We assemble small household appliances that shops sell under their own names, on our own hand lines with screwdrivers and arbor presses.
The shops now ask for a cheap round robot vacuum cleaner, for buyers who want neither an app nor a dock.

1. Volume is 200,000 a year. The ex-works cost aim is EUR 8, battery included and packing excluded.
2. It works on dry, hard floors in closed rooms without open stairs. It must get itself off walls and furniture, and average at least 0.15 m/s over a charge.
3. It must pass under furniture 85 mm high and between chair legs 260 mm apart, and weigh no more than 600 g.
4. It must pick up dust, sand and crumbs up to 1 mm, over a band at least 50 mm wide, with 300 Pa of fan pressure. In the same pass it must wipe a band at least 70 mm wide.
5. It must hold 30 g of dirt. The user empties it and rinses the filter without tools.
6. One charge must last 1.3 hours, at about 3 W.
7. It charges from our 5 V, 0.5 A adapter, which has a 3.5 x 1.35 mm barrel plug, in 3.5 hours or less. It must not run while plugged in.
8. A leaning hand puts 100 N on the middle of any lid that opens on top or of the controls, and 30 N on the power button. Neither may break anything.
9. After a 0.5 m drop the battery must still be held. A jammed or pushed drive must not break its gears or burn its motor.
10. Our repair bench must reach the battery and the motors with screwdrivers, and close the machine again with the same screws.

The designer's answer:

**What the brief fixes**

1. The energy needed is 3 W x 1.3 h = 3.9 Wh. The drive has four cases: rolling with the mop, blocked by a wall, jammed, and pushed by hand. The body has three: a 100 N lean, a 30 N push on the button and a 0.5 m drop. I take a body 230 mm across and 77 mm high, with an estimated mass of 500 g.

**Leaving a wall without a sensor**

2. Two geared motors with bump switches and a controller would fit between the chair legs. They add a motor, a gearbox, sensors and a processor, which the EUR 8 aim can't carry. Instead, one motor drives two wheels in a freely swivelling turret, 60 mm ahead of the centre. Two 24 mm idlers follow, 55 mm behind it.

3. The wheels have a 15 mm radius and stand 12.2 mm either side of the swivel axis. When blocked, spinning the tyres takes friction force x 15 mm, and swivelling takes the same force x 12.2 mm. So the turret turns first. With half the weight (2.45 N) on it and a friction of 0.4, swivelling takes 2.45 x 0.4 x 12.2 = 12 mN m. I allow 13 with bearing friction.

4. A size 130 motor gives 7,700 rpm unloaded and 2.2 mN m at stall on 3.7 V. A 30:1 worm stage and a 20:40 spur pair make 60:1. At an assumed 40% efficiency, stall gives 2.2 x 60 x 0.4 = 53 mN m. Rolling with the mop needs an estimated 9 mN m, which is 0.375 mN m at the motor. The motor then turns at 7,700 x (1 - 0.375/2.2) = 6,390 rpm, and the robot runs at 0.17 m/s.

5. A two-armed ratchet between output gear and spindle is meant to slip at 40 mN m, before the motor stalls on a healthy cell. The worm can't be driven backwards, so the ratchet must also slip when someone presses the robot down and pushes it; without that pressure the tyres skid first. The notches therefore have a shallow back flank, 22 degrees against 45.

6. A pair of 16-tooth mitre gears turns the axle. At 40 mN m and a mean radius of 4.2 mm the teeth carry 9.5 N. That gives about 9.5/(2.26 x 0.525 x 0.33) = 24 MPa, well under acetal's yield of about 65. The turret's 8 mm neck turns in a sleeve under the gearbox, and the sleeve's end takes the weight.

**Lifting dirt in a low body**

7. A brush roller would need its own drive, so suction works alone. The slot is 60 x 6 mm, and a flexible lip along its rear edge ends 0.5 mm above the floor. The lip leaves about 60 x 4.9 mm open. An estimated 1.5 l/s then rises at 0.0015/0.000294 = 5.1 m/s.

8. An axial fan of this size and speed gives too little pressure, so the blower is radial. Its 56 mm impeller turns at 9,000 rpm, a tip speed of 26.4 m/s. With a pressure coefficient of 0.36, that gives 0.36 x 1.2 x 26.4² = 300 Pa. The motor stands 6.4 mm up inside the impeller, and the dust box above gains that height.

9. A dust drawer in the side would cut the shell and drag its seal along. The 0.09 litre box lifts out through a hatch on top instead. Its front leans 8 degrees and wedges against a foam gasket. A rubber flap closes the mouth when the fan stops. The filter has 17 cm² open. Its fleece passes 3,000 l/m²s at 200 Pa, so 1.5 l/s costs 882/3,000 x 200 = 59 Pa.

**Wiping without turning the turret**

10. Too much mop drag would make the turret swivel on open floor. The felt pad's edges therefore ride 1 mm clear, and only a strip under its middle touches. A foam cushion of 80 x 4 mm at 2.5 kPa presses it down with 0.8 N.

**One cell, one adapter**

11. Two lithium cells in series can't charge from 5 V without a converter. Four AA NiMH cells also need more than 5 V, and weigh about 110 g. One 18650 cell weighs 40 g and holds 1.2 Ah x 3.7 V = 4.4 Wh.

12. The main board carries the charger, a cell protector that cuts off at 2.9 V, a latching switch and a resettable fuse for each motor. A contact in the charging socket opens the motors' circuit. Four plugged leads run to cell, socket, drive and fan. They all stay on the base, so the shell lifts off freely.

**A hand on the lid**

13. Round the hatch, the chamber hood stands on four ears, 11 mm wide and 2.6 mm thick, whose screws lie 4 mm outside its wall. If one ear took the whole 100 N, it would see 400 N mm/12.4 mm³ = 32 MPa, under ABS's yield of about 40.

14. A push on the controls, 32 mm ahead of the centre, puts about 40 N on each drive wheel. The axle's 2 mm end sees 40 x 3.15/0.785 = 160 MPa, under the 300 or so at which cold-worked C10C yields.

**Making 200,000 a year**

- Housings: injection-moulded ABS, 2 mm walls outside and mostly 1.6 mm inside, 0.7 degrees of draft. The base needs one slide for the socket's hole, the shell one for its ten vent slots, the dust box two for its snap windows.
- Gears: moulded with gates off the running faces. Worm, output gear, ratchet and mitre gears are acetal; the worm wheel is PA6, since unlike plastics wear each other less.
- Impeller and idlers: moulded PP. Tyres and floor lip: moulded TPE. Lamp lens: moulded PC.
- Spindle and axle: cold-headed C10C steel, stepped so that each pressed part ends on a shoulder.
- Mop felt, filter, gaskets, foam pads and flap: die-cut.
- Main board and socket board: etched FR4 with soldered parts.
- Bought: both motors, cell, switch, socket, plugs, pins, tape and screws. Of the 46 screws, two are M2 for the fan motor and 44 are 2.6 mm thread-forming.

**Assembly and service**

1. Snap the idlers into the base; fit floor lip, clamp bar and slot gasket.
2. Press the mitre gear on the spindle. Pass it through upper turret, gearbox and output gear, then press on the ratchet.
3. Fit the wheel set and close the turret. Add worm wheel, motor and lid, and screw the drive down.
4. Fit socket board, blower, cell and dust tray.
5. Fit the main board and plug in the leads.
6. Screw down the hood with button and panel, then the shell with its covers.
7. Drop in the dust box, close the hatch and attach the mop.

For repair, six screws from below free the shell and expose the cell's clamp. Six more free the hood and bare the leads' plugs. The drive motor lies under the main board and gearbox lid, the fan motor under the dust tray and the blower's cover. Its pressed impeller hides its screws, so it is changed together with the blower's housing.

**Check against the brief**

1. Cost: not costed; parts and labour have to be priced before release. The single drive motor, the lack of sensors and controller, and the single cell serve it.
2. Escape and speed: to be tested. Speed is 0.17 m/s at 3.7 V but about 0.12 m/s at 2.9 V. Nothing centres the turret, so the robot runs in arcs and covers the floor by chance.
3. Size: met, 77 mm high and 230.4 mm across the raised section. Mass: estimated at 500 g, to be weighed.
4. Band widths: met, 60 mm for suction and 80 mm for pressed wiping. Pressure, and pick-up of dust and finer grains: to be tested; rice and gravel will stay behind. At 2.9 V the pressure falls to about 300 x (2.9/3.7)² = 184 Pa, a miss that a faster fan motor must make good, with a circuit that holds it at 9,000 rpm, or it would draw more than the 3 W on a fuller cell. Pick-up of sand near 1 mm: missed, since it falls at about 7 m/s and the air rises at only 5.1 m/s. Before release, the opening beside the lip and the channel above it must narrow to 60 x 2 mm. At 2.9 V the fan moves about 1.5 x 2.9/3.7 = 1.18 l/s, which rises there at 0.00118/0.00012 = 9.8 m/s; whether it still moves that much through the narrower channel has to be tested. The channel's shape has to be worked out first. The dust tray's front leans over it and its walls need draft, so 2 mm at the tray's floor would leave only 1.1 mm below the mouth, where 1 mm grains can jam. The 2.8 mm gap between clamp bar and tray must close too, or grains settle in it. The model still has the wider opening and channel.
5. Dirt: to be tested. Filled to the top, the box takes 30 g at a bulk density above 0.33 g/ml, but the flap needs room to swing, and fluff fills the box sooner. The room left beside the flap has to be worked out, and the box enlarged if it falls short, together with the hatch, which now only just lets it out. Emptying and rinsing without tools: met, since hatch, box and filter frame come out by hand.
6. Running time: 4.4 Wh/3 W = 1.47 h by calculation, to be tested on an aged cell. At 80% of its capacity, a usual end of life, it gives only 1.18 h; to last 1.3 h even then, it needs 3.9/(0.8 x 3.7) = 1.32 Ah. Power: 0.8 A x 3.7 V = 3 W.
7. Charging: 1.2 Ah/0.5 A = 2.4 h before the final taper, total to be tested. Plug: met, with a 3.5 x 1.35 mm socket. Lock-out: provided by the socket's contact, to be tested.
8. Hand loads: to be tested. Ears and axle hold by calculation. The 1.6 mm strap that carries the controls doesn't: 50 N at a screw 6 mm from its end gives about 300/3.84 = 78 MPa. It must be thickened, or the panel must rest on the hood's ledge, now 0.4 mm below it. The hatch's skin, and the switch, which takes the button's 30 N, have still to be calculated.
9. Drop, ratchet torque and fuse: to be tested. Near the end of a charge stall torque falls to about 41 mN m, so the fuse has to cover a jam. The motor then draws only 0.6 x 2.9/3.7 = 0.47 A, while a fuse that holds 0.25 A usually trips at about 0.5 A, so one that trips sooner must be chosen.
10. Repair: met for the battery and the drive motor, though a new motor needs a worm pressed on. The fan motor can't be changed alone with a screwdriver, since its pressed impeller hides its screws and would have to be pulled off. The bench therefore stocks the blower's housing with motor, lead and impeller fitted, and changes it whole by the blower's five screws. With six for the shell and six for the hood, that makes 17 screws, which all go back. So the need is met for the fan motor too, but only with this spare, which costs more than a bare motor.

design.py (build123d, millimetres) builds the pieces and their assembly, and ends with product, the parts list, where each made piece names the folder of its shop programs. Its other words: bodies: what moves as one, the first standing still; joins: how the copies of a body hold; joints: a tree, each at 0 in the pose drawn; after: joints that move first; holds_by: the pair that keeps a setting, or hand, or load; loops: pins that close a linkage; couples: gears, screws, belts and cables; followers: pushed along until they touch; rolls: how it runs on the floor; cables: drawn only; order: each copy with the way it comes from, and how far; show: about six seconds of the product at work; comes_out: pulls right out; along: threaded on before the wire is fixed; limbs: a latch, tab or flap that bends as part of its piece; yearly: how many are made in a year; spec: the ratings, loads, sizes and flows of such a product; drives: what moves each axis; tools: tool points with their payload. Part 1 of 3:

FILE: design.py
"""Mini robot vacuum: a bump-and-go turret drive, a radial blower and one lithium cell under a domed shell.

+y is forward, +x is the vent's side. Housings keep their height above the floor as z.
"""
from functools import cache
from math import acos, asin, atan, cos, degrees, hypot, pi, radians, sin, sqrt, tan

from build123d import *


def polar(radius, angle, centre=(0, 0)):
    return centre[0] + radius * cos(radians(angle)), centre[1] + radius * sin(radians(angle))


def mirrored(points):
    """Each point, and its twin on the left."""
    return [(side * x, y) for x, y in points for side in (1, -1)]


def shifted(points, by):
    return [(x + by[0], y + by[1]) for x, y in points]


# Mouldings
WALL = 2  # outer housings
THIN = 1.6  # inner housings
RIB = 1.2
DRAFT = 0.7  # degrees
SLOPE = tan(radians(DRAFT))
PLAY = 0.2  # between two mouldings
FILLET = 0.6  # in inside corners

# Thread-forming screws
SCREW_D, SCREW_HEAD_D, SCREW_HEAD_H = 2.6, 4.9, 2.16
PILOT_D, CLEAR_D, BOSS_D = 2.1, 2.9, 5.6
PILOT_DEEP = 7.4
EAR_D = 7
POST_D, POST_CORE_D = 6.4, 3.2  # tall posts are cored from below

# Body
RADIUS = 115
HEIGHT = 77
UNDERSIDE = 5  # floor clearance
DECK = UNDERSIDE + WALL
SEAM = 15
CROWN_R, SHOULDER_R, FOOT_R = 195, 56, 3
RIM_IN, LIP_R, LIP_H = 112.2, 113.5, 2  # the base's rim and its locating lip
RING_R, SEAM_GAP = 85.5, 1.2
LEDGE_R, LEDGE_Z = 81.5, 54.6  # the covers lie on it
COVER_SCREW_R, TAB_W = 73, 8.6
COVER_SCREW_ANGLES, FRONT_SCREW_ANGLES = (25, 155, 218, 322), (75, 105)
SHELL_SCREW_R, SHELL_SCREW_ANGLES = 100, (35, 90, 145, 200, 270, 340)
SHELL_SCREWS = [polar(SHELL_SCREW_R, a) for a in SHELL_SCREW_ANGLES]
TOWER_Z, TOWER_D, TOWER_BORE = 30, 9.4, 6  # wells for the shell's screws

# Vent, and the raised section under it
VENT_ANGLE = 4
VENT_SLOTS, VENT_PITCH, VENT_W, VENT_Z0, VENT_Z1 = 10, 4.75, 2.2, 22, 36.8
RAISED_W, RAISED_Z, RAISED_R, RAISED_PROUD = 57, 19.3, 114.7, 0.4
SOCKET_ANGLE, SOCKET_Z, SOCKET_HOLE = 16.5, 15.6, 5.3  # the hole takes the socket's nose

# The U on top: the dust chamber's rim, with hatch and control panel in it
U_HALF, U_BAND, U_CENTRE, U_FRONT, U_CORNER = 46, 5, -4.5, 60.5, 7
BAR_Y, BAR_W = 10, 3
TONGUE_HALF = 41  # the front cover
BUTTON_Y, BUTTON_D, BUTTON_PROUD = 32, 22, 0.3
WINDOW, WINDOW_X, WINDOW_PITCH = 7, 24, 11.4
WINDOWS = mirrored([(WINDOW_X, BUTTON_Y + s * WINDOW_PITCH / 2) for s in (1, -1)])
ROOF, FLANGE = 2.4, 2  # from the crown down to the chamber's roof, and its lap under the covers
HATCH_SEAT, HATCH_PLAY, HATCH_R = 67.5, 0.12, U_HALF - U_BAND
NICK_W, NICK_DEEP, NAIL_LIP = 18, 3, 2.7  # a fingernail goes down the nick and under the hatch's lip
CATCH_ANGLES, CATCH_W, CATCH_T, CATCH_Z, CATCH_GRIP, CATCH_BACK = (-30, -150), 8, 1.1, 61, 0.5, 45  # two sprung legs; 8 N at the lip frees them
STRAP_Z, STRAP_W, LENS_T = 60.4, 9, 1.2  # the strap carries lens and panel
LENS_Z = STRAP_Z + THIN
STEM_D, STEM_BORE, STEM_Z, STEM_HOLE = 13.4, 11, STRAP_Z - 1, 13.7  # the button's tube goes round the switch and runs in the strap
APRON_Y, APRON_Z, APRON_EAR_W, APRON_SCREWS = 63, 51, 8, mirrored([(35, 67.4)])  # the rim's front stands on two posts
PANEL_SCREWS = [(0, BUTTON_Y + s * 15.5) for s in (1, -1)]
COLLAR_Z, KEY_W, KEY_H, KEY_ANGLE = 68.4, 1.4, 4.4, -45  # the button's flange stops at the collar; its key stays in the keyway

# Suction slot and floor lip
SLOT_HALF, SLOT_Y0, SLOT_Y1 = 30, 6, 12  # 1.5 l/s rise through slot and chimney at 4.5 to 5.5 m/s
LIP_T, LIP_SQUEEZE, LIP_GAP, LIP_REACH = 1, 0.2, 0.5, 9
BAR_REAR, BAR_FRONT, BAR_BOSS_Z = -4.4, SLOT_Y0 + 0.1 + LIP_T, 13.2
BAR_SCREWS = [(x, 1.4) for x in (-23, 0, 23)]
FOAM_T, GASKET_T, GASKET_W = 4, 2.7, 4  # soft sponge, 15 kPa: free, squeezed by a third, and wide
NOZZLE_REAR = -5

# Dust chamber: it holds the dust box, and leads the filtered air on to the blower
CHAMBER_HALF, CHAMBER_CENTRE, CHAMBER_FRONT = 50, -29.5, 11.8
JOINT_Z, TONGUE_H, CHAMBER_EAR_W, CHAMBER_EAR_T = 50, 2, 11, 2.6  # the ears carry a hand that leans on the hatch
SUMP_Z, SUMP_REAR, SHELF_Z, SHELF_REAR, TRAY_Z = 17.6, -19.4, 31, -32.5, 39  # the floor steps up over the blower
CHAMBER_SCREWS = mirrored([(CHAMBER_HALF + 4, 3), polar(CHAMBER_HALF + 4, -30, (0, CHAMBER_CENTRE))])

# Dust box, 0.09 l: as large as the hatch lets out
BIN_HALF, BIN_REAR, BIN_FRONT, BIN_TOP, BIN_WALL, BIN_PLAY = 39, -40.5, 6.5, 60.4, 1.2, 0.3  # the filtered air leaves between its lid and the hatch's seat
LEAN, LEAN_Z, LEAN_Y = 8, 33, 3.3  # from there up its front leans forward, and wedges against the mouth's gasket
MOUTH_HALF, MOUTH_Z, MOUTH_H, MOUTH_GAP, MOUTH_FOAM = 29, 42.4, 12, 2, 3  # a gasket of 5 kPa, squeezed by a third
FLAP_T, FLAP_LAP, FLAP_GLUED = 0.5, 2, 4  # 20 Pa open it
FRAME_T, FRAME_SKIRT, GRIP_Z = 1.4, 3, 72.8  # the filter's frame is the box's lid
SNAP_Y, SNAP_W, SNAP_T, SNAP_Z, SNAP_GRIP, SNAP_BACK = -1, 6, 1, 49.8, 0.45, 60
FILTER_T, FILTER_INSET, FILTER_LAND = 1, 2.9, 3  # 17 cm2 are open

# Blower
FAN = (0, -59)
IMPELLER_D, BLADES, BLADE_T, BACK_R = 56, 14, 1.2, 23.8
BLADE_LINE = [(17, 5), (BACK_R, 16), (IMPELLER_D / 2 - 0.8, 25)]  # radius and angle: swept back
IMPELLER_Z0, IMPELLER_Z1, DISH_Z = 16.6, 28, 27
SCROLL_Z0, SCROLL_Z1 = 14, 29
SCROLL_R, SCROLL_STEP, TONGUE_ANGLE = 30.5, 2, 45
DUCT_REAR, DUCT_FRONT, DUCT_KNEE = [(60, 22), (118, 46)], (110, 100), 54  # it spreads over all ten slots
DUCT_RAMP, DUCT_RISE, DUCT_GAP = 76, 9.4, 0.3  # it climbs from the knee to the vent, and ends at the shell
INLET_D, INLET_SEAT_D, GRILLE_RIBS = 25, 35, 7
INLET_Z = TRAY_Z - GASKET_T
SCROLL_SCREWS, DUCT_SCREWS = [(22.5, -31.5), (-25, -31.5), (-38.5, 16)], [(82, 25.2), (80, 74.5)]
BLOWER_SCREWS = SCROLL_SCREWS + DUCT_SCREWS
FAN_MOTOR_D, FAN_MOTOR_L, FAN_MOTOR_Z, FAN_SHAFT_L, FAN_SCREW_X = 24.4, 12.3, 23, 8, 8.5  # size 300 can
FAN_TAB_X, FAN_TAB_L = 8, 2.5

# Shafts
SHAFT_D, JOURNAL_D, SEAT_D, COLLAR_D, COLLAR_T = 2, 3, 3.2, 4.2, 1  # stepped, so that no knurl passes through a bearing and each press ends on a shoulder
RUN, PRESS = 0.1, 0.02  # pressed bores sit on knurls that stand 0.05 proud; the knurls aren't drawn
RUN_D, PRESS_D, BEARING_D = SHAFT_D + RUN, SHAFT_D - PRESS, JOURNAL_D + RUN
MOTOR_BORE = 1.92  # worm and impeller, on the motors' knurled shafts

# Turret
TURRET = (0, 60)
TURRET_D, WELL_D = 52, 54
WHEEL_D, WHEEL_W, RIM_D, RIDGE, WEB_T, WHEEL_X = 30, 5, 25, 0.4, 1.6, 12.2
AXLE_Z, AXLE_L = WHEEL_D / 2, 29
TYRE_STRETCH = 0.03
CASE_HALF, CASE_TOP, TURRET_SCREW_Y = 8.8, 24, 12.6
TURRET_SCREWS = [(0, s * TURRET_SCREW_Y) for s in (1, -1)]
HUB_X = CASE_HALF + 0.25  # the wheels' shoulders
NECK_D, NECK_TOP, NECK_PLAY, SLEEVE_D = 8, 33.6, 0.08, 11.6
MITRE_TEETH, MITRE_TOE, MITRE_HEEL, MITRE_BACK, MITRE_HUB = 16, 3.4, 5, 6.2, 7.05  # from the cones' apex; module 0.6

# Gearbox, about the turret's axis
MODULE, PRESSURE, BACKLASH = 0.5, radians(20), 0.07
WHEEL_TEETH, PINION_TEETH, OUTPUT_TEETH = 30, 20, 40
RATIO = WHEEL_TEETH * OUTPUT_TEETH // PINION_TEETH
WORM_D, WORM_FROM, WORM_TO, WORM_THINNED = 6, 5.5, 14.3, 0.1  # along the motor's shaft
PIN_X = MODULE * (PINION_TEETH + OUTPUT_TEETH) / 2 - 0.1  # set in by half the bearings' play, which the teeth take up outward
WORM_Y = -(MODULE * WHEEL_TEETH + WORM_D) / 2
BOX_Z = 31.5
BOX_FLOOR = BOX_Z + WALL
GEAR_Z, OUTPUT_H, WHEEL_FACE, WEB_SUNK = 34.2, 4.8, 3, 1.4
RATCHET_R, RATCHET_NOSE, RATCHET_ARM, RATCHET_SPOKE, RATCHET_SWEEP, NOTCHES = 7.3, 0.55, 1.6, 3, 100, 12
DRIVE_FLANK, BACK_FLANK = 45, 22  # of the notches; on the shallow one it slips as readily when the robot is pushed
POCKET_Z = GEAR_Z + OUTPUT_H - 3
RATCHET_Z, RATCHET_H, RATCHET_HUB = POCKET_Z + 0.15, 2.9, 5.4
MOTOR_D, MOTOR_FLATS, MOTOR_L, MOTOR_CAP, MOTOR_BOSS_D, MOTOR_BOSS_H = 20.1, 15.1, 25, 5, 6.1, 1.6  # size 130 can
MOTOR_SHAFT_L, MOTOR_TAB_X, MOTOR_TAB_L, MOTOR_X = 9, 6.6, 3, 25
WORM_Z = BOX_FLOOR + MOTOR_FLATS / 2
LID_Z = 45.4  # the lid's ceiling over the gears
GEAR_PIN_L, GEAR_PIN_Z = 14, 32  # the pin's seat stays clear of the tyres, which grow as they are stretched on
PIN_SEAT_D, PIN_SEAT_Z = 5, GEAR_Z + 0.5  # the seat reaches up into a recess of the pinion
BOX_SCREWS = [*(polar(34.2, a) for a in (45, 135, 215)), (38, -27)]
LID_SCREWS = [(-16.2, 0), (14, 16.2), (44, 4), (17.5, -19.2)]
PEGS, PEG_D, PEG_HOLE, PEG_H = [(-6, 15.4), (6, -18.4)], 2.35, 2.5, 4  # they find the lid before the shafts do

# Idlers
IDLER_X, IDLER_Y, IDLER_D, IDLER_W, IDLER_PIN_L = 70, -55, 24, 8, 18
IDLER_ROOM, BARB, FINGER_L = 1.3, 0.8, 13  # a sprung finger with a barb holds each end of the pin

# Cell and boards
CELL_X, CELL_Y, CELL_Z, CELL_D, CELL_L = -66, 8, 17, 18.4, 68  # an 18650 with sleeve, tabs and thermistor; outside the hood, so that a driver reaches its clamp
CRADLE_D, CRADLE_L, STOP_W, STOP_Z, GUSSET = 19, 68.8, 12, 15, 5
CLAMP_SPAN, CLAMP_W, CLAMP_Z, CLAMP_ROOF = 29, 14, 19, CELL_Z + CELL_D / 2 + GASKET_T
CLAMP_SCREWS = [(CELL_X + s * CLAMP_SPAN / 2, CELL_Y + CELL_L / 2) for s in (1, -1)]
BOARD_T, BOARD_Z, BOARD_W, BOARD_L, BOARD_HOLE = 1.6, 54, 72, 36, 2.8
BOARD_TOP = BOARD_Z + BOARD_T
BOARD_SCREWS = mirrored([(14, BUTTON_Y)])
SWITCH_W, SWITCH_H, SWITCH_OUT, SWITCH_STEM, SWITCH_TRAVEL, SWITCH_PITCH, SWITCH_ROW = 7, 7.2, 12, 3, 2.5, 2.54, 5
PH_PITCH, PH_H, PH_BACK, PH_MOUTH, PH_DEEP, PH_PLUG_L = 2, 4.8, 1.35, 6.25, 5, 6.9  # JST PH, side entry
PH_HOLE, SWITCH_PIN_HOLE, WIRE_HOLE, JACK_SLOT = 0.75, 0.9, 0.9, (2, 0.8)
HEADER_X = BOARD_W / 2 - PH_MOUTH
HEADERS = {"drive": (1, 44, 2), "charge": (1, 32, 3), "fan": (1, 20, 2), "cell": (-1, 32, 3)}  # side, y, pins
JACK_W, JACK_H, JACK_L, JACK_FRONT, JACK_AXIS, JACK_DEEP = 6.4, 6.5, 11.5, 10.8, 3.6, 7  # barrel socket 3.5 x 1.35
JACK_NOSE_D, JACK_NOSE = 5, 2.2
JACK_TABS = [(0, 0, 0), (0, -5, 0), (3.3, -2.5, 90)]  # x, y, turn: centre pin, sleeve, switch
JACK_R = RIM_IN - 0.2 - JACK_FRONT
JACK_BOARD_Z = SOCKET_Z + JACK_AXIS  # the socket hangs under its board
JACK_BOARD_W, JACK_BOARD_Y0, JACK_BOARD_Y1 = 24, -9, 6.5
JACK_SCREWS, JACK_PADS = mirrored([(8.3, -4.5)]), [(2.6 * k, 4) for k in (-1, 0, 1)]
JACK_PLACE = Rot(0, 0, SOCKET_ANGLE) * Pos(JACK_R, 0, JACK_BOARD_Z + BOARD_T) * Rot(0, 0, 90) * Rot(0, 180, 0)
WIRE_D, WIRE_CLIP = 1.2, (44, -6)

# Mop
PAD_W, PAD_L, PAD_T, PAD_Y, TAPE_T, TAPE_W, TAPE_L, TAPE_PITCH = 104, 68, 2, -55, 1, 90, 12, 54  # taped at both edges, since the robot also backs
PAD_Z, STRIP_L = UNDERSIDE - 2 * TAPE_T - PAD_T, 24  # the edges ride clear of the floor; a strip sewn under the limp middle wipes it
CUSHION_W, CUSHION_L, CUSHION_T = 80, 4, 3  # open-cell foam, 2.5 kPa, squeezed by a third: 0.8 N on the strip, as much as the drive can drag


# Outlines and features that the mouldings share

def dome(radius):
    """Height of the crown at that radius."""
    return HEIGHT - CROWN_R + sqrt(CROWN_R ** 2 - radius ** 2)


def crown(depth=0):
    """The ball whose top lies that far under the crown."""
    return Pos(0, 0, HEIGHT - CROWN_R) * Rot(0, 90, 0) * Solid.make_sphere(CROWN_R - depth)


def block(x0, x1, y0, y1, corner=0):
    with BuildSketch() as outline:
        with Locations(((x0 + x1) / 2, (y0 + y1) / 2)):
            Rectangle(x1 - x0, y1 - y0)
        if corner:
            fillet(outline.vertices(), corner)
    return outline.sketch


def discs(d, points=((0, 0),)):
    with BuildSketch() as outline:
        with Locations(*points):
            Circle(d / 2)
    return outline.sketch


def strip(start, end, width):
    """A round-ended strip between two points."""
    with BuildSketch() as outline:
        SlotCenterPoint((Vector(start) + Vector(end)) / 2, end, width)
    return outline.sketch


def horseshoe(half, centre, front, corner):
    """A U that is round at the rear and square at the front."""
    with BuildSketch() as outline:
        with BuildLine():
            Polyline((half, centre), (half, front), (-half, front), (-half, centre))
            ThreePointArc((-half, centre), (0, centre - half), (half, centre))
        make_face()
        fillet(outline.vertices().group_by(Axis.Y)[-1], corner)
    return outline.sketch


def pad(outline, z0, z1, mode=Mode.ADD):
    """Extrudes an outline between two heights."""
    extrude(Pos(0, 0, z0) * outline, z1 - z0, dir=(0, 0, 1), mode=mode)


def drafted(outline, wide, narrow):
    """The solids of an outline that narrows by the draft from height wide to height narrow."""
    faces = [face if face.normal_at().Z > 0 else -face for face in outline.faces()]
    solids = [Solid.extrude_taper(face, (0, 0, abs(narrow - wide)), DRAFT) for face in faces]
    return [Pos(0, 0, wide) * (solid if solid.center().Z * (narrow - wide) > 0 else solid.mirror(Plane.XY)) for solid in solids]


def draw(outline, wide, narrow, mode=Mode.ADD):
    """Extrudes an outline with draft."""
    add(drafted(outline, wide, narrow), mode=mode)


def prism(plane, points, corner=0):
    """A polygon on an upright plane, extruded right across the robot."""
    with BuildPart(mode=Mode.PRIVATE) as solid:
        with BuildSketch(plane) as section:
            Polygon(*points, align=None)
            if corner:
                fillet(section.vertices(), corner)
        extrude(amount=2 * RADIUS, both=True)
    return solid.part


def fin(plane, points, thick, root, tip, corner=0):
    """A drafted rib of that outline on an upright plane, so thick at its root."""
    blade = Rot(0, 0, Vector(1, 0).get_signed_angle(plane.x_dir)) * block(-RADIUS, RADIUS, -thick / 2, thick / 2)
    return prism(plane, points, corner) & drafted(blade, root, tip)[0]


def boss(points, d, root, tip, mode=Mode.ADD):
    """Round bosses or cored holes with draft, d across at the tip."""
    draw(discs(d + 2 * SLOPE * abs(tip - root), points), root, tip, mode)


def post(points, d, root, tip):
    """Bosses that stand on a flat floor, with a fillet round the root."""
    foot = d / 2 + SLOPE * (tip - root)
    with BuildPart(mode=Mode.PRIVATE) as one:
        with BuildSketch(Plane.XZ) as section:
            Polygon((0, -0.1), (foot + 2 * FILLET, -0.1), (foot + 2 * FILLET, 0), (foot, 0), (d / 2, tip - root), (0, tip - root), align=None)
            fillet(section.vertices().sort_by_distance((foot, 0))[0], FILLET)
        revolve(axis=Axis.Z)
    add([Pos(x, y, root) * one.part for x, y in points])


def under_crown(room, depth):
    """A room that ends that far under the crown, with a fillet round its ceiling."""
    room = (room & crown(depth)).solid()
    return room.fillet(FILLET, room.faces().sort_by(Axis.Z)[-1].outer_wire().edges())


def pilot(points, mouth, end):
    """Cored pilot holes for the thread-forming screws, each with a lead-in."""
    way, taper = 1 if end > mouth else -1, SLOPE * abs(end - mouth) / 2
    with Locations(*[Plane((x, y, mouth), z_dir=(0, 0, way)) for x, y in points]):
        Cone(PILOT_D / 2 + taper, PILOT_D / 2 - taper, abs(end - mouth), align=ON_FLOOR, mode=Mode.SUBTRACT)
        Cone(SCREW_D / 2, PILOT_D / 2, 0.4, align=ON_FLOOR, mode=Mode.SUBTRACT)


def turned(profile, mode=Mode.ADD):
    """Revolves a polygon of (radius, height) about z."""
    revolve(Plane.XZ * Face(Wire.make_polygon(profile)), Axis.Z, mode=mode)


def lead_in(points, d, mouth, way, lead=0.3):
    """Chamfers the mouths of holes that run up (1) or down (-1)."""
    with Locations(*[Plane((x, y, mouth), z_dir=(0, 0, way)) for x, y in points]):
        Cone(d / 2 + lead, d / 2 - 0.1, lead + 0.1, align=ON_FLOOR, mode=Mode.SUBTRACT)


def sockets(points, d, root, depth):
    """Collars with a lead-in, which take bosses d across; a negative depth hangs them under a face."""
    bore = d / 2 + 0.1
    section = [(bore, 0), (bore + 1.3, 0), (bore + 1.25, depth), (bore + 0.45, depth), (bore + 0.02, 0.55 * depth)]
    collar = Solid.revolve(Plane.XZ * Face(Wire.make_polygon(section)), 360, Axis.Z)
    add([Pos(x, y, root) * collar for x, y in points])


def shaft_bore(d, z0, z1, lead=0.25):
    """A bore along z with a lead-in at both ends."""
    turned([(0, z0), (d / 2 + lead, z0), (d / 2, z0 + lead), (d / 2, z1 - lead), (d / 2 + lead, z1), (0, z1)], Mode.SUBTRACT)


ON_FLOOR = (Align.CENTER, Align.CENTER, Align.MIN)


# Base and shell

def nozzle(grow):
    """The outline round the suction slot and the lip's bar."""
    return block(-SLOT_HALF - grow, SLOT_HALF + grow, NOZZLE_REAR - grow, SLOT_Y1 + grow, 1 + grow)


def idler_hump(wall):
    """The room round an idler, or with a wall the hump over it."""
    radius, half = IDLER_D / 2 + IDLER_ROOM + wall, IDLER_W / 2 + 0.8 + wall
    with BuildPart() as hump:
        with Locations((0, 0, IDLER_D / 2)):
            Cylinder(radius, 3 * half, rotation=(0, 90, 0))
        pad(block(-2 * half, 2 * half, -radius, radius), 0, IDLER_D / 2 + 4)
        draw(block(-half, half, -radius + 0.3, radius - 0.3, 1 + wall), UNDERSIDE, IDLER_D + 5, Mode.INTERSECT)
    return hump.part


def pin_ends():
    """A frame at each end of each idler's pin, on the floor: +x runs on outward."""
    return [Location((x + side * (IDLER_PIN_L / 2 + PLAY), IDLER_Y), 90 - side * 90) for x in (IDLER_X, -IDLER_X) for side in (1, -1)]


def finger_window():
    return block(-BARB - 0.8, RIB + 1.5, -3.5, FINGER_L - 1, 0.5)


def barb_outline():
    return block(-BARB, 0, -SHAFT_D / 2, SHAFT_D / 2)


def pin_finger():
    """It stands over a window in the deck, and bends outward as the pin is pushed past its barb."""
    catch, top = (IDLER_D - SHAFT_D) / 2 - 0.1, (IDLER_D + SHAFT_D) / 2
    with BuildPart() as finger:
        draw(block(0, RIB, -2, FINGER_L), DECK, top)
        boss([(RIB / 2, FINGER_L + 0.6)], 2.8, DECK, top)
        with BuildSketch(Plane.XZ):
            Polygon((0.2, catch), (-BARB, catch), (-BARB, catch - 0.4), (0.2, DECK + 0.4), align=None)
        extrude(amount=SHAFT_D / 2, both=True)
    return finger.part


def pin_slot():
    """Open downward, through both walls of an idler's hump."""
    axis_z = IDLER_D / 2
    with BuildPart() as slot:
        with BuildSketch(Plane.YZ):
            with Locations((0, axis_z + (SHAFT_D - RUN_D) / 2)):
                Circle(RUN_D / 2)
                Trapezoid(RUN_D + 0.4, axis_z, 90 - degrees(atan(0.2 / axis_z)), align=(Align.CENTER, Align.MAX))
        extrude(amount=IDLER_PIN_L / 2 - BARB - PLAY, both=True)
    return slot.part


def jack_screws():
    return [tuple((JACK_PLACE * Pos(x, y)).position)[:2] for x, y in JACK_SCREWS]


def raised_section():
    """It rises under the vent, and stands a little proud of the rim down to the foot."""
    inner, outer, plan = RIM_IN + 0.06, RADIUS + RAISED_PROUD, block(RADIUS - 20, RADIUS + 5, -RAISED_W / 2, RAISED_W / 2)
    with BuildPart() as raised:
        with BuildSketch(Plane.XZ) as section:
            Polygon((RADIUS - 5, UNDERSIDE), (outer - 0.2, UNDERSIDE), (outer, SEAM), (RAISED_R, RAISED_Z),
                    (inner + 0.02 * (RAISED_Z - SEAM), RAISED_Z), (inner, SEAM), (RIM_IN + 0.5, DECK - 0.5), align=None)
            fillet(section.vertices().sort_by_distance((outer, UNDERSIDE))[0], FOOT_R)
        revolve(axis=Axis.Z)
        add(drafted(plan, SEAM, RAISED_Z + 1)[0] + drafted(plan, SEAM, UNDERSIDE - 1)[0], rotation=(0, 0, 180), mode=Mode.INTERSECT)
    return Rot(0, 0, VENT_ANGLE + 180) * raised.part


def cell_stop():
    """A wall across the cell's end, with two gussets behind it; +y runs away from the cell."""
    with BuildPart() as stop:
        draw(block(-STOP_W / 2, STOP_W / 2, 0, THIN), DECK, STOP_Z)
        gusset = fin(Plane.YZ, [(1, DECK), (THIN + GUSSET, DECK), (THIN + GUSSET, DECK + 1), (1, STOP_Z)], RIB + 0.2, DECK, STOP_Z)
        add([Pos(x, y) * gusset for x, y in mirrored([(STOP_W / 4, 0)])])
    return stop.part


@cache
def make_base():
    posts = [(shifted(BOX_SCREWS, TURRET), BOX_Z), (CHAMBER_SCREWS, JOINT_Z - THIN), (APRON_SCREWS, APRON_Z),
             (shifted(SCROLL_SCREWS, FAN), SCROLL_Z1 - WALL), (shifted(DUCT_SCREWS, FAN), SCROLL_Z1 + DUCT_RISE - WALL)]
    with BuildPart() as base:
        with BuildSketch(Plane.XZ) as section:
            Polygon((0, UNDERSIDE), (RADIUS - 0.2, UNDERSIDE), (RADIUS, SEAM), (LIP_R, SEAM), (LIP_R - 0.2, SEAM + LIP_H),
                    (RIM_IN + 0.1, SEAM + LIP_H), (RIM_IN - 0.1, DECK), (0, DECK), align=None)
            fillet([v for v in section.vertices() if v.X > 1 and v.Y < DECK - 1], FOOT_R)
            fillet([v for v in section.vertices() if v.X > 1 and abs(v.Y - DECK) < 0.01], 1)
        revolve(axis=Axis.Z)
        add(raised_section())
        with Locations(Plane((*polar(RIM_IN - 1, SOCKET_ANGLE), SOCKET_Z), z_dir=(*polar(1, SOCKET_ANGLE), 0))):
            Cylinder(SOCKET_HOLE / 2, 5, align=ON_FLOOR, mode=Mode.SUBTRACT)
        # turret well, posts and screw wells
        post([TURRET], WELL_D + 2 * THIN, DECK, BOX_Z)
        post(SHELL_SCREWS, TOWER_D, DECK, TOWER_Z + 1)
        for points, top in posts:
            post(points, POST_D, DECK, top)
            boss(points, POST_CORE_D, UNDERSIDE, top - PILOT_DEEP - THIN, Mode.SUBTRACT)
            pilot(points, top, top - PILOT_DEEP)
        boss([TURRET], WELL_D, UNDERSIDE, BOX_Z, Mode.SUBTRACT)
        boss(SHELL_SCREWS, TOWER_BORE, UNDERSIDE, TOWER_Z - WALL, Mode.SUBTRACT)
        pad(discs(BOSS_D + 2 * PLAY, SHELL_SCREWS), TOWER_Z, TOWER_Z + 1, Mode.SUBTRACT)
        pad(discs(CLEAR_D, SHELL_SCREWS), TOWER_Z - WALL, TOWER_Z, Mode.SUBTRACT)
        # suction slot, inside the gasket's kerb
        pad(nozzle(GASKET_W + 0.3 + RIB) - nozzle(GASKET_W + 0.3), DECK, DECK + 2.5)
        pad(block(-SLOT_HALF, SLOT_HALF, SLOT_Y0, SLOT_Y1, 1), UNDERSIDE, DECK, Mode.SUBTRACT)
        boss(BAR_SCREWS, BOSS_D, DECK, BAR_BOSS_Z)
        pilot(BAR_SCREWS, BAR_BOSS_Z, UNDERSIDE + 1.2)
        for points, top in ((jack_screws(), JACK_BOARD_Z), (CLAMP_SCREWS, CLAMP_Z)):
            post(points, BOSS_D, DECK, top)
            pilot(points, top, DECK)
        # cell cradle
        middle = CELL_Y + CELL_L / 2
        for side in (1, -1):
            draw(Pos(CELL_X, middle + side * 22) * block(-11, 11, -0.7, 0.7), DECK, CELL_Z - 3)
            add(Location((CELL_X, middle + side * CRADLE_L / 2), 90 - side * 90) * cell_stop())
        with Locations(Location((CELL_X, middle, CELL_Z + (CRADLE_D - CELL_D) / 2), (90, 0, 0))):
            Cylinder(CRADLE_D / 2, CELL_L, mode=Mode.SUBTRACT)
        # guide for the fan's lead
        boss(shifted(mirrored([(2.6, 0)]), WIRE_CLIP), 2, DECK, SCROLL_Z0 - 1)
        # idler humps, with slots and fingers for the pins
        for x, y in mirrored([(IDLER_X, IDLER_Y)]):
            add(Pos(x, y) * idler_hump(THIN))
            add([Pos(x, y) * idler_hump(0), Pos(x, y) * pin_slot()], mode=Mode.SUBTRACT)
        for end in pin_ends():
            pad(end * finger_window(), UNDERSIDE, DECK, Mode.SUBTRACT)
            add(end * pin_finger())
    return base.part


def vent_slots():
    """The ten slots, along +x, as the slide's blades form them."""
    with BuildPart() as slots:
        with BuildSketch(Plane.YZ.offset(RADIUS - 20)):
            with Locations((0, (VENT_Z0 + VENT_Z1) / 2)), GridLocations(VENT_PITCH, 1, VENT_SLOTS, 1):
                SlotOverall(VENT_Z1 - VENT_Z0, VENT_W, rotation=90)
        extrude(amount=25)
    return Rot(0, 0, VENT_ANGLE) * slots.part


def shoulder():
    """The shell's skin, from the seam up to the ring, as (radius, height)."""
    ring = RING_R + SEAM_GAP / 2
    with BuildLine() as skin:
        RadiusArc((RADIUS, SEAM), (ring, dome(ring)), -SHOULDER_R)
    return skin.edge()


def under_shoulder(depth, heights):
    """Points of (radius, height) that lie so far under the skin."""
    centre = shoulder().arc_center
    return [(centre.X + sqrt((SHOULDER_R - depth) ** 2 - (z - centre.Y) ** 2), z) for z in heights]


def shell_blank(hollow=True):
    """The shoulder as turned about z; not hollow, it is the room inside it."""
    ring, skin = RING_R + SEAM_GAP / 2, shoulder()
    inside = under_shoulder(WALL, (LEDGE_Z - WALL, SEAM + LIP_H + PLAY))
    rebate = [inside[1], (LIP_R, inside[1][1]), (LIP_R + PLAY, SEAM)]
    with BuildPart() as blank:
        with BuildSketch(Plane.XZ) as section:
            with BuildLine():
                RadiusArc(*inside, SHOULDER_R - WALL)
                if hollow:
                    Polyline(*rebate, (RADIUS, SEAM))
                    add(skin)
                    Polyline((ring, dome(ring)), (ring - 0.1, LEDGE_Z), (LEDGE_R, LEDGE_Z), (LEDGE_R, LEDGE_Z - WALL), inside[0])
                else:
                    Polyline(*rebate, (0, SEAM), (0, LEDGE_Z - WALL), inside[0])
            make_face()
            fillet(section.vertices().sort_by_distance(inside[0])[0], FILLET)
        revolve(axis=Axis.Z)
    return Rot(0, 0, 120) * blank.part


def cover_screws(angles):
    return [polar(COVER_SCREW_R, a) for a in angles]


@cache
def make_shell():
    angles = COVER_SCREW_ANGLES + FRONT_SCREW_ANGLES
    with BuildPart() as bosses:  # each tied to the wall by a rib
        boss(SHELL_SCREWS, BOSS_D, LEDGE_Z, TOWER_Z)
        for a in SHELL_SCREW_ANGLES:
            draw(strip(polar(SHELL_SCREW_R, a), polar(RADIUS - 4, a), RIB + 0.2), LEDGE_Z - 8, TOWER_Z + 2)
        add(shell_blank(hollow=False), mode=Mode.INTERSECT)
        pilot(SHELL_SCREWS, TOWER_Z, TOWER_Z + 12)
    with BuildPart() as shell:
        add(shell_blank())
        add(bosses.part)
        for a in angles:  # tabs for the covers' screws
            pad(strip(polar(COVER_SCREW_R, a), polar(LEDGE_R + 1, a), TAB_W), LEDGE_Z - WALL, LEDGE_Z)
        sockets(cover_screws(angles), BOSS_D, LEDGE_Z, 1.5)
        pad(discs(CLEAR_D, cover_screws(angles)), LEDGE_Z - WALL, LEDGE_Z, Mode.SUBTRACT)
        add(vent_slots(), mode=Mode.SUBTRACT)
        draw(shell_notch(), SEAM - 1, RAISED_Z + PLAY, Mode.SUBTRACT)
    return shell.part


def shell_notch():
    return Rot(0, 0, VENT_ANGLE) * block(RADIUS - 20, RADIUS + 5, -RAISED_W / 2 - PLAY, RAISED_W / 2 + PLAY)


# Covers, hatch and control panel

def u_outline(inset):
    return horseshoe(U_HALF - inset, U_CENTRE, U_FRONT - inset, max(U_CORNER - inset, 1))


def hatch_outline(inset, corner=0.6):
    return horseshoe(HATCH_R - inset, U_CENTRE, BAR_Y - BAR_W / 2 - inset, corner)


def panel_outline(inset):
    half = U_HALF - U_BAND - inset
    return block(-half, half, BAR_Y + BAR_W / 2 + inset, U_FRONT - U_BAND - inset, 1.5)


def tongue(grow):
    return block(-TONGUE_HALF - grow, TONGUE_HALF + grow, U_FRONT - U_CORNER, RADIUS)


def ring_cover(angles):
    """The disc inside the ring seam, with its rim, and bosses at those angles."""
    radius, screws = RING_R - SEAM_GAP / 2, cover_screws(angles)
    with BuildPart() as cover:
        pad(discs(2 * radius), LEDGE_Z, HEIGHT + 1)
        add(under_crown(Solid.make_cylinder(radius - THIN, HEIGHT), WALL), mode=Mode.SUBTRACT)
        boss(screws, BOSS_D, HEIGHT, LEDGE_Z)
        add(crown(), mode=Mode.INTERSECT)
        pilot(screws, LEDGE_Z, LEDGE_Z + 6.6)
        pad(u_outline(-PLAY), LEDGE_Z, HEIGHT + 1, Mode.SUBTRACT)
        ceiling = cover.faces().filter_by(GeomType.SPHERE).sort_by(SortBy.AREA)[-2]
        chamfer(ceiling.inner_wires().sort_by(SortBy.LENGTH)[-1].edges(), 0.7)  # lead-in for the rim
    return cover.part


@cache
def make_top_cover():
    with BuildPart() as cover:
        add(ring_cover(COVER_SCREW_ANGLES))
        pad(tongue(SEAM_GAP / 2), LEDGE_Z, HEIGHT, Mode.SUBTRACT)
    return cover.part


@cache
def make_front_cover():
    with BuildPart() as cover:
        add(ring_cover(FRONT_SCREW_ANGLES))
        pad(tongue(-SEAM_GAP / 2), LEDGE_Z, HEIGHT, Mode.INTERSECT)
    return cover.part


def at_catches(section, width, wide=HEIGHT, narrow=JOINT_Z):
    """A section of (radius, height) about the hatch's centre, so wide at each catch."""
    arc = Rot(0, 0, -15) * Solid.revolve(Plane.XZ * Face(Wire.make_polygon(section)), 30, Axis.Z)
    piece = arc & drafted(block(0, RADIUS, -width / 2, width / 2), wide, narrow)[0]
    return [Pos(0, U_CENTRE) * Rot(0, 0, angle) * piece for angle in CATCH_ANGLES]


def leg_face(z, off=0):
    """A point on the outside of the hatch's leg, or so far off it."""
    return HATCH_R - HATCH_PLAY + SLOPE * (HATCH_SEAT - z) + off, z


def barbed_leg(face, top, keeper, gap, grip, thick, back):
    """The section of a leg that hangs from top. Its barb's back lies under the keeper's edge, at that angle to the pull; its lead-in has 30 degrees."""
    fall = 1 / tan(radians(back))
    (root, z), (head, _) = face(keeper + gap * fall - 0.05), face(top)
    tip, point = root + gap + grip, z - (gap + grip) * fall
    return [(head, top), (root, z), (tip, point), (tip, point - 0.4), (tip - 0.85, point - 1.9), (root - thick + 0.05, point - 1.9), (head - thick - 0.05, top)]


def behind(y):
    return block(-RADIUS, RADIUS, -RADIUS, y)


@cache
def make_hatch():
    chord = U_CENTRE - HATCH_R + NAIL_LIP
    slits = [(HATCH_R - 4, HATCH_SEAT - 1), (HATCH_R + 1, HATCH_SEAT - 1), (HATCH_R + 1, HEIGHT), (HATCH_R - 4, HEIGHT)]
    with BuildPart() as hatch:
        draw(hatch_outline(HATCH_PLAY), HATCH_SEAT, HEIGHT + 1)
        add(crown(), mode=Mode.INTERSECT)
        add(under_crown(drafted(hatch_outline(HATCH_PLAY + THIN, 1) - behind(chord + THIN), HATCH_SEAT, HEIGHT)[0], WALL), mode=Mode.SUBTRACT)
        # lip for a fingernail, and two legs in gaps of the skirt
        cuts = [*drafted(behind(chord), HATCH_SEAT, HEIGHT), *at_catches(slits, CATCH_W + 3.4, JOINT_Z, HEIGHT)]
        add([cut & crown(WALL) for cut in cuts], mode=Mode.SUBTRACT)
        leg = barbed_leg(lambda z: leg_face(z, -0.02), HATCH_SEAT + 3.4, CATCH_Z, HATCH_PLAY + 0.02, CATCH_GRIP, CATCH_T, CATCH_BACK)
        add(at_catches(leg, CATCH_W))
    return hatch.part


def window_outlines(size):
    with BuildSketch() as outline:
        with Locations(*WINDOWS):
            RectangleRounded(size, size, 0.6)
    return outline.sketch


def button_key(beyond, play):
    return Pos(0, BUTTON_Y) * Rot(0, 0, KEY_ANGLE) * block(0, BUTTON_D / 2 + 1 + beyond, -KEY_W / 2 - play, KEY_W / 2 + play)


@cache
def make_control_panel():
    centre, guide = (0, BUTTON_Y), BUTTON_D + 2 * PLAY
    with BuildPart() as panel:
        pad(panel_outline(PLAY), STRAP_Z, HEIGHT)
        add(crown(WALL), mode=Mode.SUBTRACT)
        boss([centre], guide + 2 * RIB, HEIGHT, COLLAR_Z)  # guides the button
        boss(PANEL_SCREWS, BOSS_D, HEIGHT, LENS_Z + LENS_T)
        draw(strip(*PANEL_SCREWS, RIB + 0.2), HEIGHT, COLLAR_Z)
        add(crown(), mode=Mode.INTERSECT)
        boss([centre], guide, COLLAR_Z, HEIGHT, Mode.SUBTRACT)
        draw(button_key(1, PLAY), COLLAR_Z, COLLAR_Z + KEY_H + PLAY, Mode.SUBTRACT)  # keyway
        for x, y in PANEL_SCREWS:
            pilot([(x, y)], LENS_Z + LENS_T, dome(y) - WALL + 0.2)
        pad(window_outlines(WINDOW + 2 * PLAY), STRAP_Z, HEIGHT, Mode.SUBTRACT)
    return panel.part


@cache
def make_button():
    centre, flange = [(0, BUTTON_Y)], COLLAR_Z - RIB
    with BuildPart() as button:
        boss(centre, BUTTON_D, COLLAR_Z, HEIGHT + 1)
        pad(discs(BUTTON_D + 2.4, centre), flange, COLLAR_Z)
        draw(button_key(0, 0), COLLAR_Z, COLLAR_Z + KEY_H)
        add(under_crown(drafted(discs(BUTTON_D - 3, centre), flange, HEIGHT)[0], THIN - BUTTON_PROUD), mode=Mode.SUBTRACT)
        boss(centre, STEM_D, HEIGHT, STEM_Z)  # with the collar, it guides the cap over 14 mm
        add(drafted(discs(STEM_BORE, centre), STEM_Z, HEIGHT)[0] & crown(THIN - BUTTON_PROUD), mode=Mode.SUBTRACT)
        chamfer(button.faces().sort_by(Axis.Z)[0].outer_wire().edges(), 0.3)
        for arm in (block(-3, 3, -0.7, 0.7), block(-0.7, 0.7, -3, 3)):  # the cross rests on the switch
            draw(Pos(0, BUTTON_Y) * arm, HEIGHT, BOARD_TOP + SWITCH_OUT)
        add(crown(-BUTTON_PROUD), mode=Mode.INTERSECT)
    return button.part


@cache
def make_lamp_lens():
    centre, top, reach = [(0, BUTTON_Y)], LENS_Z + LENS_T, WINDOW_PITCH / 2 + WINDOW / 2 + 1.2
    with BuildPart() as lens:
        draw(window_outlines(WINDOW + 0.2), top, HEIGHT)
        add(crown(), mode=Mode.INTERSECT)
        pad(block(-WINDOW_X - 5, WINDOW_X + 5, BUTTON_Y - reach, BUTTON_Y + reach, 2) + strip(*PANEL_SCREWS, EAR_D - 1.4), LENS_Z, top)
        add([pipe & crown(RIB) for pipe in drafted(window_outlines(WINDOW + 0.2 - 2 * RIB), LENS_Z, HEIGHT)], mode=Mode.SUBTRACT)
        pad(discs(STEM_HOLE + 0.6, centre) + discs(CLEAR_D, PANEL_SCREWS), LENS_Z, top, Mode.SUBTRACT)
    return lens.part


# Dust chamber

def chamber(inset):
    return horseshoe(CHAMBER_HALF - inset, CHAMBER_CENTRE, CHAMBER_FRONT - inset, max(WALL - inset, 1.2))


def chamber_ears():
    with BuildSketch() as outline:
        for x, y in CHAMBER_SCREWS:
            add(strip((x, y), (0.85 * x, y if y > CHAMBER_CENTRE else CHAMBER_CENTRE + 0.85 * (y - CHAMBER_CENTRE)), CHAMBER_EAR_W))
    return outline.sketch


def strap_outline():
    return block(-STRAP_W / 2, STRAP_W / 2, CHAMBER_FRONT - 1, U_FRONT - U_BAND) + discs(STEM_HOLE + 8, [(0, BUTTON_Y)])


def rim_grooves(wall):
    """Grooves that core the rim from below, between crossbar and nick."""
    bar, nick = BAR_W / 2 + wall, NICK_W / 2 + wall
    groove = u_outline(wall) - u_outline(U_BAND - wall) - block(-RADIUS, RADIUS, BAR_Y - bar, BAR_Y + bar) - block(-nick, nick, -RADIUS, 0)
    return [Solid.extrude(face, (0, 0, HEIGHT)) & crown(wall) for face in groove.faces()]


def bin_outline(inset):
    """The hatch's U, flattened at the rear for the nick."""
    half, front, radius = BIN_HALF - inset, BIN_FRONT - inset, U_CENTRE - BIN_REAR - inset
    flat = half - radius
    with BuildSketch() as outline:
        with BuildLine():
            Polyline((half, U_CENTRE), (half, front), (-half, front), (-half, U_CENTRE))
            CenterArc((-flat, U_CENTRE), radius, 180, 90)
            Line((-flat, BIN_REAR + inset), (flat, BIN_REAR + inset))
            CenterArc((flat, U_CENTRE), radius, 270, 90)
        make_face()
        fillet(outline.vertices().group_by(Axis.Y)[-1], max(3 - inset, 1))
    return outline.sketch


def nick(grow):
    rear = U_CENTRE - HATCH_R
    return block(-NICK_W / 2 - grow, NICK_W / 2 + grow, rear - NICK_DEEP - grow, rear + 3, 1 + grow)


def keeper_notches():
    """The ledge's gaps for the hatch's legs."""
    section = [(HATCH_R - 4, CATCH_Z - 1), leg_face(CATCH_Z - 1, HATCH_PLAY), leg_face(HATCH_SEAT, HATCH_PLAY), (HATCH_R - 4, HATCH_SEAT)]
    return at_catches(section, CATCH_W + 1.6, JOINT_Z, HEIGHT)


def apron():
    """A web under the rim's front, with two ears."""
    foot, half = APRON_Y + SLOPE * (HEIGHT - APRON_Z), APRON_SCREWS[0][0] + APRON_EAR_W / 2 + 0.5
    with BuildPart() as web:
        add(prism(Plane.YZ, [(foot - THIN, APRON_Z), (foot, APRON_Z), (APRON_Y, HEIGHT), (APRON_Y - THIN, HEIGHT)]))
        draw(block(-half, half, 0, RADIUS), HEIGHT, APRON_Z, Mode.INTERSECT)
        add(crown(ROOF), mode=Mode.INTERSECT)
        for x, y in APRON_SCREWS:
            pad(strip((x, y), (x, APRON_Y), APRON_EAR_W) - behind(APRON_Y), APRON_Z, APRON_Z + CHAMBER_EAR_T)
        pad(discs(CLEAR_D, APRON_SCREWS), APRON_Z, APRON_Z + CHAMBER_EAR_T, Mode.SUBTRACT)
    return web.part


@cache
def make_chamber_hood():
    with BuildPart() as roof:
        draw(chamber(0), JOINT_Z, HEIGHT)
        add(crown(ROOF), mode=Mode.INTERSECT)
        pad(chamber_ears(), JOINT_Z, JOINT_Z + CHAMBER_EAR_T)
        add(under_crown(drafted(chamber(THIN), JOINT_Z, HEIGHT)[0], ROOF + THIN), mode=Mode.SUBTRACT)
    with BuildPart() as rim:
        pad(u_outline(-FLANGE), JOINT_Z, HEIGHT)  # flange under the covers
        add(crown(ROOF), mode=Mode.INTERSECT)
        pad(u_outline(0), JOINT_Z, HEIGHT + 1)
        add(crown(), mode=Mode.INTERSECT)
        add(crown(ROOF + THIN), mode=Mode.SUBTRACT)
    with BuildPart() as hood:
        add([roof.part, rim.part])
        add(apron())
        for x, _ in mirrored([(U_HALF, 0)]):  # webs stiffen the rim's sides
            add(drafted(block(x - THIN / 2, x + THIN / 2, CHAMBER_FRONT - 1, BUTTON_Y + 14), HEIGHT, STRAP_Z)[0] & crown(ROOF + THIN / 2))
        # under the rim, the front wall takes its draft from the core
        add(drafted(block(-U_HALF - FLANGE, U_HALF + FLANGE, CHAMBER_FRONT - 1, CHAMBER_FRONT + 0.4), HEIGHT, JOINT_Z)[0] & crown(ROOF + THIN / 2))
        add(rim_grooves(THIN), mode=Mode.SUBTRACT)
        # seat for the hatch, with a keeper for each leg and the nick for a fingernail
        add(drafted(hatch_outline(-THIN - 0.05) + nick(THIN), HEIGHT, HATCH_SEAT - THIN)[0] & crown(ROOF + THIN / 2))
        add(drafted(hatch_outline(-THIN - 0.05), HEIGHT, HATCH_SEAT - THIN)[0] & crown(1))
        add(at_catches([leg_face(CATCH_Z, HATCH_PLAY), (HATCH_R + 1.4, CATCH_Z), (HATCH_R + 1.5, HATCH_SEAT), leg_face(HATCH_SEAT, HATCH_PLAY)], CATCH_W + 4))
        draw(hatch_outline(-SLOPE * (HEIGHT + 1 - HATCH_SEAT)), HEIGHT + 1, HATCH_SEAT, Mode.SUBTRACT)
        draw(nick(0), HEIGHT, HATCH_SEAT, Mode.SUBTRACT)
        pad(bin_outline(-BIN_PLAY), JOINT_Z + 10, HATCH_SEAT, Mode.SUBTRACT)
        add(keeper_notches(), mode=Mode.SUBTRACT)
        # bay for the control panel, with the strap across it
        add(Solid.extrude(panel_outline(0).face(), (0, 0, HEIGHT + 1)) - crown(ROOF), mode=Mode.SUBTRACT)
        pad(panel_outline(WALL), JOINT_Z, HEIGHT, Mode.SUBTRACT)
        pad(strap_outline(), STRAP_Z, LENS_Z)
        hangers = drafted(block(-STRAP_W / 2 - 0.3, STRAP_W / 2 + 0.3, CHAMBER_FRONT - 1, U_FRONT - U_BAND + 0.5), HEIGHT, STRAP_Z)[0] & crown(ROOF + THIN / 2)
        add(hangers - drafted(panel_outline(WALL), HEIGHT, STRAP_Z - 1)[0])
        pad(discs(STEM_HOLE, [(0, BUTTON_Y)]) + discs(CLEAR_D, PANEL_SCREWS), STRAP_Z, LENS_Z, Mode.SUBTRACT)
        pad(discs(CLEAR_D, CHAMBER_SCREWS), JOINT_Z, JOINT_Z + CHAMBER_EAR_T, Mode.SUBTRACT)
    return hood.part


TRAY_IN = THIN + 0.15  # the tray's rim stands inside the hood
TRAY_FRONT = LEAN_Y + MOUTH_GAP + THIN
CHIMNEY = 0.3  # the chimney's bore lies this far outside the slot


def side_view(inset, floor, front, rise):
    """Tray and dust box, seen from the side: they step up over the blower, and lean at the front."""
    rear, shelf, ramp = SUMP_REAR + inset, SHELF_Z + inset, SHELF_REAR + inset * tan(pi / 8)
    return prism(Plane.YZ, [
        (front + (HEIGHT - LEAN_Z) * tan(radians(LEAN)), HEIGHT), (front, LEAN_Z), (front - SLOPE * (LEAN_Z - floor), floor),
        (rear + SLOPE * (shelf - floor), floor), (rear, shelf), (ramp, shelf), (ramp - rise, shelf + rise), (-RADIUS, shelf + rise), (-RADIUS, HEIGHT)], FILLET)


def on_lean(y):
    """A frame in the middle of the mouth, on the leaning face that starts at y; its z points into the box."""
    return Location((0, y + (MOUTH_Z - LEAN_Z) * tan(radians(LEAN)), MOUTH_Z), (90 - LEAN, 0, 0))


def mouth(y0=0, y1=SLOT_Y1 - 1):
    """The window through the front walls of tray and box. They lean so far that the mould's halves shut on each other in it."""
    return Solid.make_box(2 * MOUTH_HALF, y1 - y0, MOUTH_H, Plane((-MOUTH_HALF, y0, MOUTH_Z - MOUTH_H / 2)))


def tray_body(wall):
    """The pan with its sump; with a wall, the room in it."""
    with BuildPart() as pan:
        draw(chamber(TRAY_IN + wall), JOINT_Z + 3 * wall, SUMP_Z - 1)  # the room runs on up through the tongue
        add(side_view(wall, SUMP_Z + wall, TRAY_FRONT - wall, TRAY_Z - SHELF_Z), mode=Mode.INTERSECT)
    return pan.part


def chimney_bore():
    with BuildPart() as bore:
        draw(nozzle(CHIMNEY), DECK + GASKET_T, JOINT_Z - THIN)
        add(tray_body(0), mode=Mode.SUBTRACT)
    return bore.part


def bin_guides():
    """Ribs with a lead-in: one at each side of the box, and one behind it that takes the gasket's push."""
    floor, shelf, wall = SUMP_Z + THIN / 2, TRAY_Z + THIN / 2, CHAMBER_HALF - TRAY_IN - THIN / 2
    off = lambda z: SLOPE * (BIN_TOP - z)
    side = [(BIN_HALF + PLAY - off(z), z) for z in (floor, JOINT_Z - 4)] + [(BIN_HALF + 2, JOINT_Z), (wall, JOINT_Z), (wall - 0.3, floor)]
    rear = [(BIN_REAR - 0.1 + off(z), z) for z in (shelf, JOINT_Z - 3)] + [(BIN_REAR - 1.5, JOINT_Z), (BIN_REAR - 2.5, JOINT_Z), (BIN_REAR - 5, shelf)]
    right = Pos(0, SNAP_Y) * fin(Plane.XZ, side, 1.8, floor, JOINT_Z)
    return [right, right.mirror(Plane.YZ), fin(Plane.YZ, rear, THIN, shelf, JOINT_Z)]

@cache
def make_dust_tray():
    flange = JOINT_Z - THIN
    with BuildPart() as tray:
        draw(nozzle(CHIMNEY + THIN + 0.3), JOINT_Z, DECK + GASKET_T)
        add(tray_body(0))
        pad(chamber(0) + chamber_ears(), flange, JOINT_Z)
        pad(chamber(TRAY_IN), JOINT_Z, JOINT_Z + TONGUE_H)
        chamfer(tray.faces().sort_by(Axis.Z)[-1].edges(), 0.6)  # lead-in for the hood
        sockets(CHAMBER_SCREWS, POST_D, flange, -2.5)
        add([tray_body(THIN), chimney_bore(), mouth()], mode=Mode.SUBTRACT)
        add(bin_guides())
        pad(discs(INLET_D, [FAN]), TRAY_Z, TRAY_Z + THIN, Mode.SUBTRACT)
        pad(discs(CLEAR_D, CHAMBER_SCREWS), flange, JOINT_Z, Mode.SUBTRACT)
    return tray.part


def bin_body(wall):
    """The dust box; with a wall, the room in it."""
    with BuildPart() as body:
        draw(bin_outline(wall), BIN_TOP, SUMP_Z)
        add(side_view(THIN + BIN_PLAY + wall, SUMP_Z + THIN + wall, LEAN_Y - wall, 14), mode=Mode.INTERSECT)
    return body.part


def snap_window(reach):
    """The opening for the frame's right barb, run on outward so far."""
    return Solid.make_box(BIN_WALL + 1 + reach, SNAP_W, 2, Plane((BIN_HALF - BIN_WALL - 1, SNAP_Y - SNAP_W / 2, SNAP_Z - 2)))


@cache
def make_dust_box():
    with BuildPart() as box:
        add(bin_body(0))
        add([bin_body(BIN_WALL), mouth(), snap_window(1), snap_window(1).mirror(Plane.YZ)], mode=Mode.SUBTRACT)
    return box.part


def snap_face(z):
    """A point on the outside of the frame's right leg."""
    return BIN_HALF - BIN_WALL - SLOPE * (BIN_TOP - SNAP_Z) - 0.1 - SLOPE * (z - SNAP_Z), z


def at_snaps(section):
    """A section of (x, z), as wide as a leg, on both sides."""
    right = Pos(0, SNAP_Y) * fin(Plane.XZ, section, SNAP_W, BIN_TOP + FRAME_T + 1, SNAP_Z - 5)
    return [right, right.mirror(Plane.YZ)]


@cache
def make_filter_frame():
    top, foot = BIN_TOP + FRAME_T, BIN_TOP - FRAME_SKIRT
    with BuildPart() as frame:
        pad(bin_outline(0), BIN_TOP, top)
        draw(bin_outline(BIN_WALL + 0.1), BIN_TOP, foot)  # skirt
        chamfer(frame.faces().sort_by(Axis.Z)[0].edges() + frame.faces().sort_by(Axis.Z)[-1].edges(), 0.4)
        draw(bin_outline(2 * BIN_WALL), foot, BIN_TOP, Mode.SUBTRACT)
        with BuildSketch(Plane.XY.offset(BIN_TOP)):  # eight panes
            add(bin_outline(FILTER_INSET + FILTER_LAND))
            with Locations((0, (BIN_REAR + BIN_FRONT) / 2)):
                Rectangle(2 * BIN_HALF, THIN, mode=Mode.SUBTRACT)
                with GridLocations(BIN_HALF / 2.4, 1, 3, 1):
                    Rectangle(THIN, 2 * BIN_HALF, mode=Mode.SUBTRACT)
        extrude(amount=FRAME_T, mode=Mode.SUBTRACT)
        add(at_snaps([snap_face(foot - 1), (BIN_HALF + 1, foot - 1), (BIN_HALF + 1, top + 1), snap_face(top + 1)]), mode=Mode.SUBTRACT)
        add(at_snaps(barbed_leg(snap_face, BIN_TOP, SNAP_Z, 0.1, SNAP_GRIP, SNAP_T, SNAP_BACK)))
        grip = [(BIN_REAR + 2, top - 1), (BIN_FRONT - 2, top - 1), (U_CENTRE, GRIP_Z), (BIN_REAR / 2 - 2, GRIP_Z)]
        add(fin(Plane.YZ, grip, RIB + 0.2, top - 1, GRIP_Z))
    return frame.part


def make_filter():  # open polyester fleece, 3000 l/m2 s at 200 Pa; it faces down, and sheds its dust
    with BuildPart() as felt:
        pad(bin_outline(FILTER_INSET), 0, FILTER_T)
    return felt.part


def make_flap():  # glued along its top, it lies on the mouth when the fan stops
    half, reach = MOUTH_HALF + FLAP_LAP, MOUTH_H / 2 + FLAP_LAP
    with BuildPart() as flap:
        pad(block(-half, half, -reach, reach + FLAP_GLUED, 1), 0, FLAP_T)
    return flap.part


def mouth_outline(grow):
    half, high = MOUTH_HALF + 0.1 + grow, MOUTH_H / 2 + 0.1 + grow
    return block(-half, half, -high, high, 0.6 + grow)


def make_mouth_gasket():  # drawn free
    with BuildPart() as gasket:
        pad(mouth_outline(MOUTH_FOAM) - mouth_outline(0), 0, MOUTH_FOAM)
    return gasket.part


def make_inlet_gasket():  # drawn free
    with BuildPart() as gasket:
        pad(discs(INLET_SEAT_D) - discs(INLET_D + 1), 0, FOAM_T)
    return gasket.part


def make_slot_gasket():  # drawn free
    with BuildPart() as gasket:
        pad(nozzle(GASKET_W) - nozzle(0), 0, FOAM_T)
    return gasket.part


def lip_section():
    """The lip, seen from the side: a flange on the deck, and a blade that leans forward to the floor."""
    back = SLOT_Y0 + 0.1
    return [(BAR_REAR, DECK), (back, DECK), (back + 0.1, UNDERSIDE - 0.5), (LIP_REACH - 0.9, LIP_GAP), (LIP_REACH + 0.3, LIP_GAP),
            (back + LIP_T + 0.1, UNDERSIDE - 0.1), (back + LIP_T, DECK + LIP_T), (BAR_REAR, DECK + LIP_T)]


@cache
def make_floor_lip():
    with BuildPart() as lip:
        with BuildSketch(Plane.YZ):
            Polygon(*lip_section(), align=None)
        extrude(amount=SLOT_HALF - 1, both=True)
        pad(discs(BOSS_D + 2 * PLAY, BAR_SCREWS), DECK, DECK + LIP_T, Mode.SUBTRACT)
    return lip.part


@cache
def make_clamp_bar():
    half, foot = SLOT_HALF - 1, DECK + LIP_T - LIP_SQUEEZE
    with BuildPart() as bar:
        draw(block(-half, half, BAR_REAR, BAR_FRONT, 2), foot, BAR_BOSS_Z + THIN)
        draw(block(-half + THIN, half - THIN, BAR_REAR + THIN, BAR_FRONT - THIN, 0.6), foot, BAR_BOSS_Z, Mode.SUBTRACT)
        pad(discs(CLEAR_D, BAR_SCREWS), BAR_BOSS_Z, BAR_BOSS_Z + THIN, Mode.SUBTRACT)
    return bar.part


# Blower, about its own axis

def scroll_outline(grow):
    """The spiral and its duct; the duct runs on past the shell, where it is cut off."""
    step, radius = SCROLL_STEP / 2, SCROLL_R
    centres = [(step, -step), (-step, -step), (-step, step), (step, step)]
    turns = [(TONGUE_ANGLE, 0), (0, -90), (-90, -180), (180, 90)]
    top, tip = step + radius + 3 * SCROLL_STEP, polar(radius, TONGUE_ANGLE, centres[0])
    (knee, rear), front = DUCT_REAR, DUCT_FRONT
    with BuildSketch() as outline:
        with BuildLine():
            for k, (centre, (start, end)) in enumerate(zip(centres, turns)):
                ThreePointArc(*(polar(radius + k * SCROLL_STEP, a, centre) for a in (start, (start + end) / 2, end)))
            Polyline((step, top), (DUCT_KNEE, top), front, rear, knee, tip)
        make_face()
        fillet([v for v in outline.vertices() if min(abs(v.X - DUCT_KNEE), abs(v.X - knee[0])) < 0.01], 10)
        fillet(outline.vertices().sort_by_distance(tip)[0], THIN + 0.8)
        if grow:
            offset(amount=grow, kind=Kind.INTERSECTION)
    return outline.sketch


def climbing(z0, z1):
    """What lies between two heights that climb with the duct."""
    line = [(-2 * RADIUS, 0), (DUCT_KNEE, 0), (DUCT_RAMP, DUCT_RISE), (2 * RADIUS, DUCT_RISE)]
    return prism(Plane.XZ, [(x, z0 + rise) for x, rise in line] + [(x, z1 + rise) for x, rise in line[::-1]])


@cache
def within_shell():
    """The duct's mouth follows the inside of the shell."""
    low, high = under_shoulder(WALL + DUCT_GAP, (SCROLL_Z0 - 1, JOINT_Z))
    with BuildPart() as room:
        with BuildSketch(Plane.XZ):
            with BuildLine():
                RadiusArc(high, low, SHOULDER_R - WALL - DUCT_GAP)
                Polyline(low, (0, low[1]), (0, high[1]), high)
            make_face()
        revolve(axis=Axis.Z)
    return Pos(-FAN[0], -FAN[1]) * Rot(0, 0, 120) * room.part


def blower_ears():
    """Each ear reaches from its screw to the nearest wall."""
    wall = scroll_outline(THIN).face().outer_wire()
    with BuildSketch() as outline:
        for at in BLOWER_SCREWS:
            add(strip(at, wall.closest_points(Vector(at))[0], EAR_D))
    return outline.sketch


def scroll_body(wall):
    """The scroll with its duct; with a wall, the room in it."""
    return drafted(scroll_outline(THIN + 0.1 - wall), SCROLL_Z1 + DUCT_RISE, SCROLL_Z0 - 1)[0] & climbing(SCROLL_Z0 + wall, SCROLL_Z1 + wall)
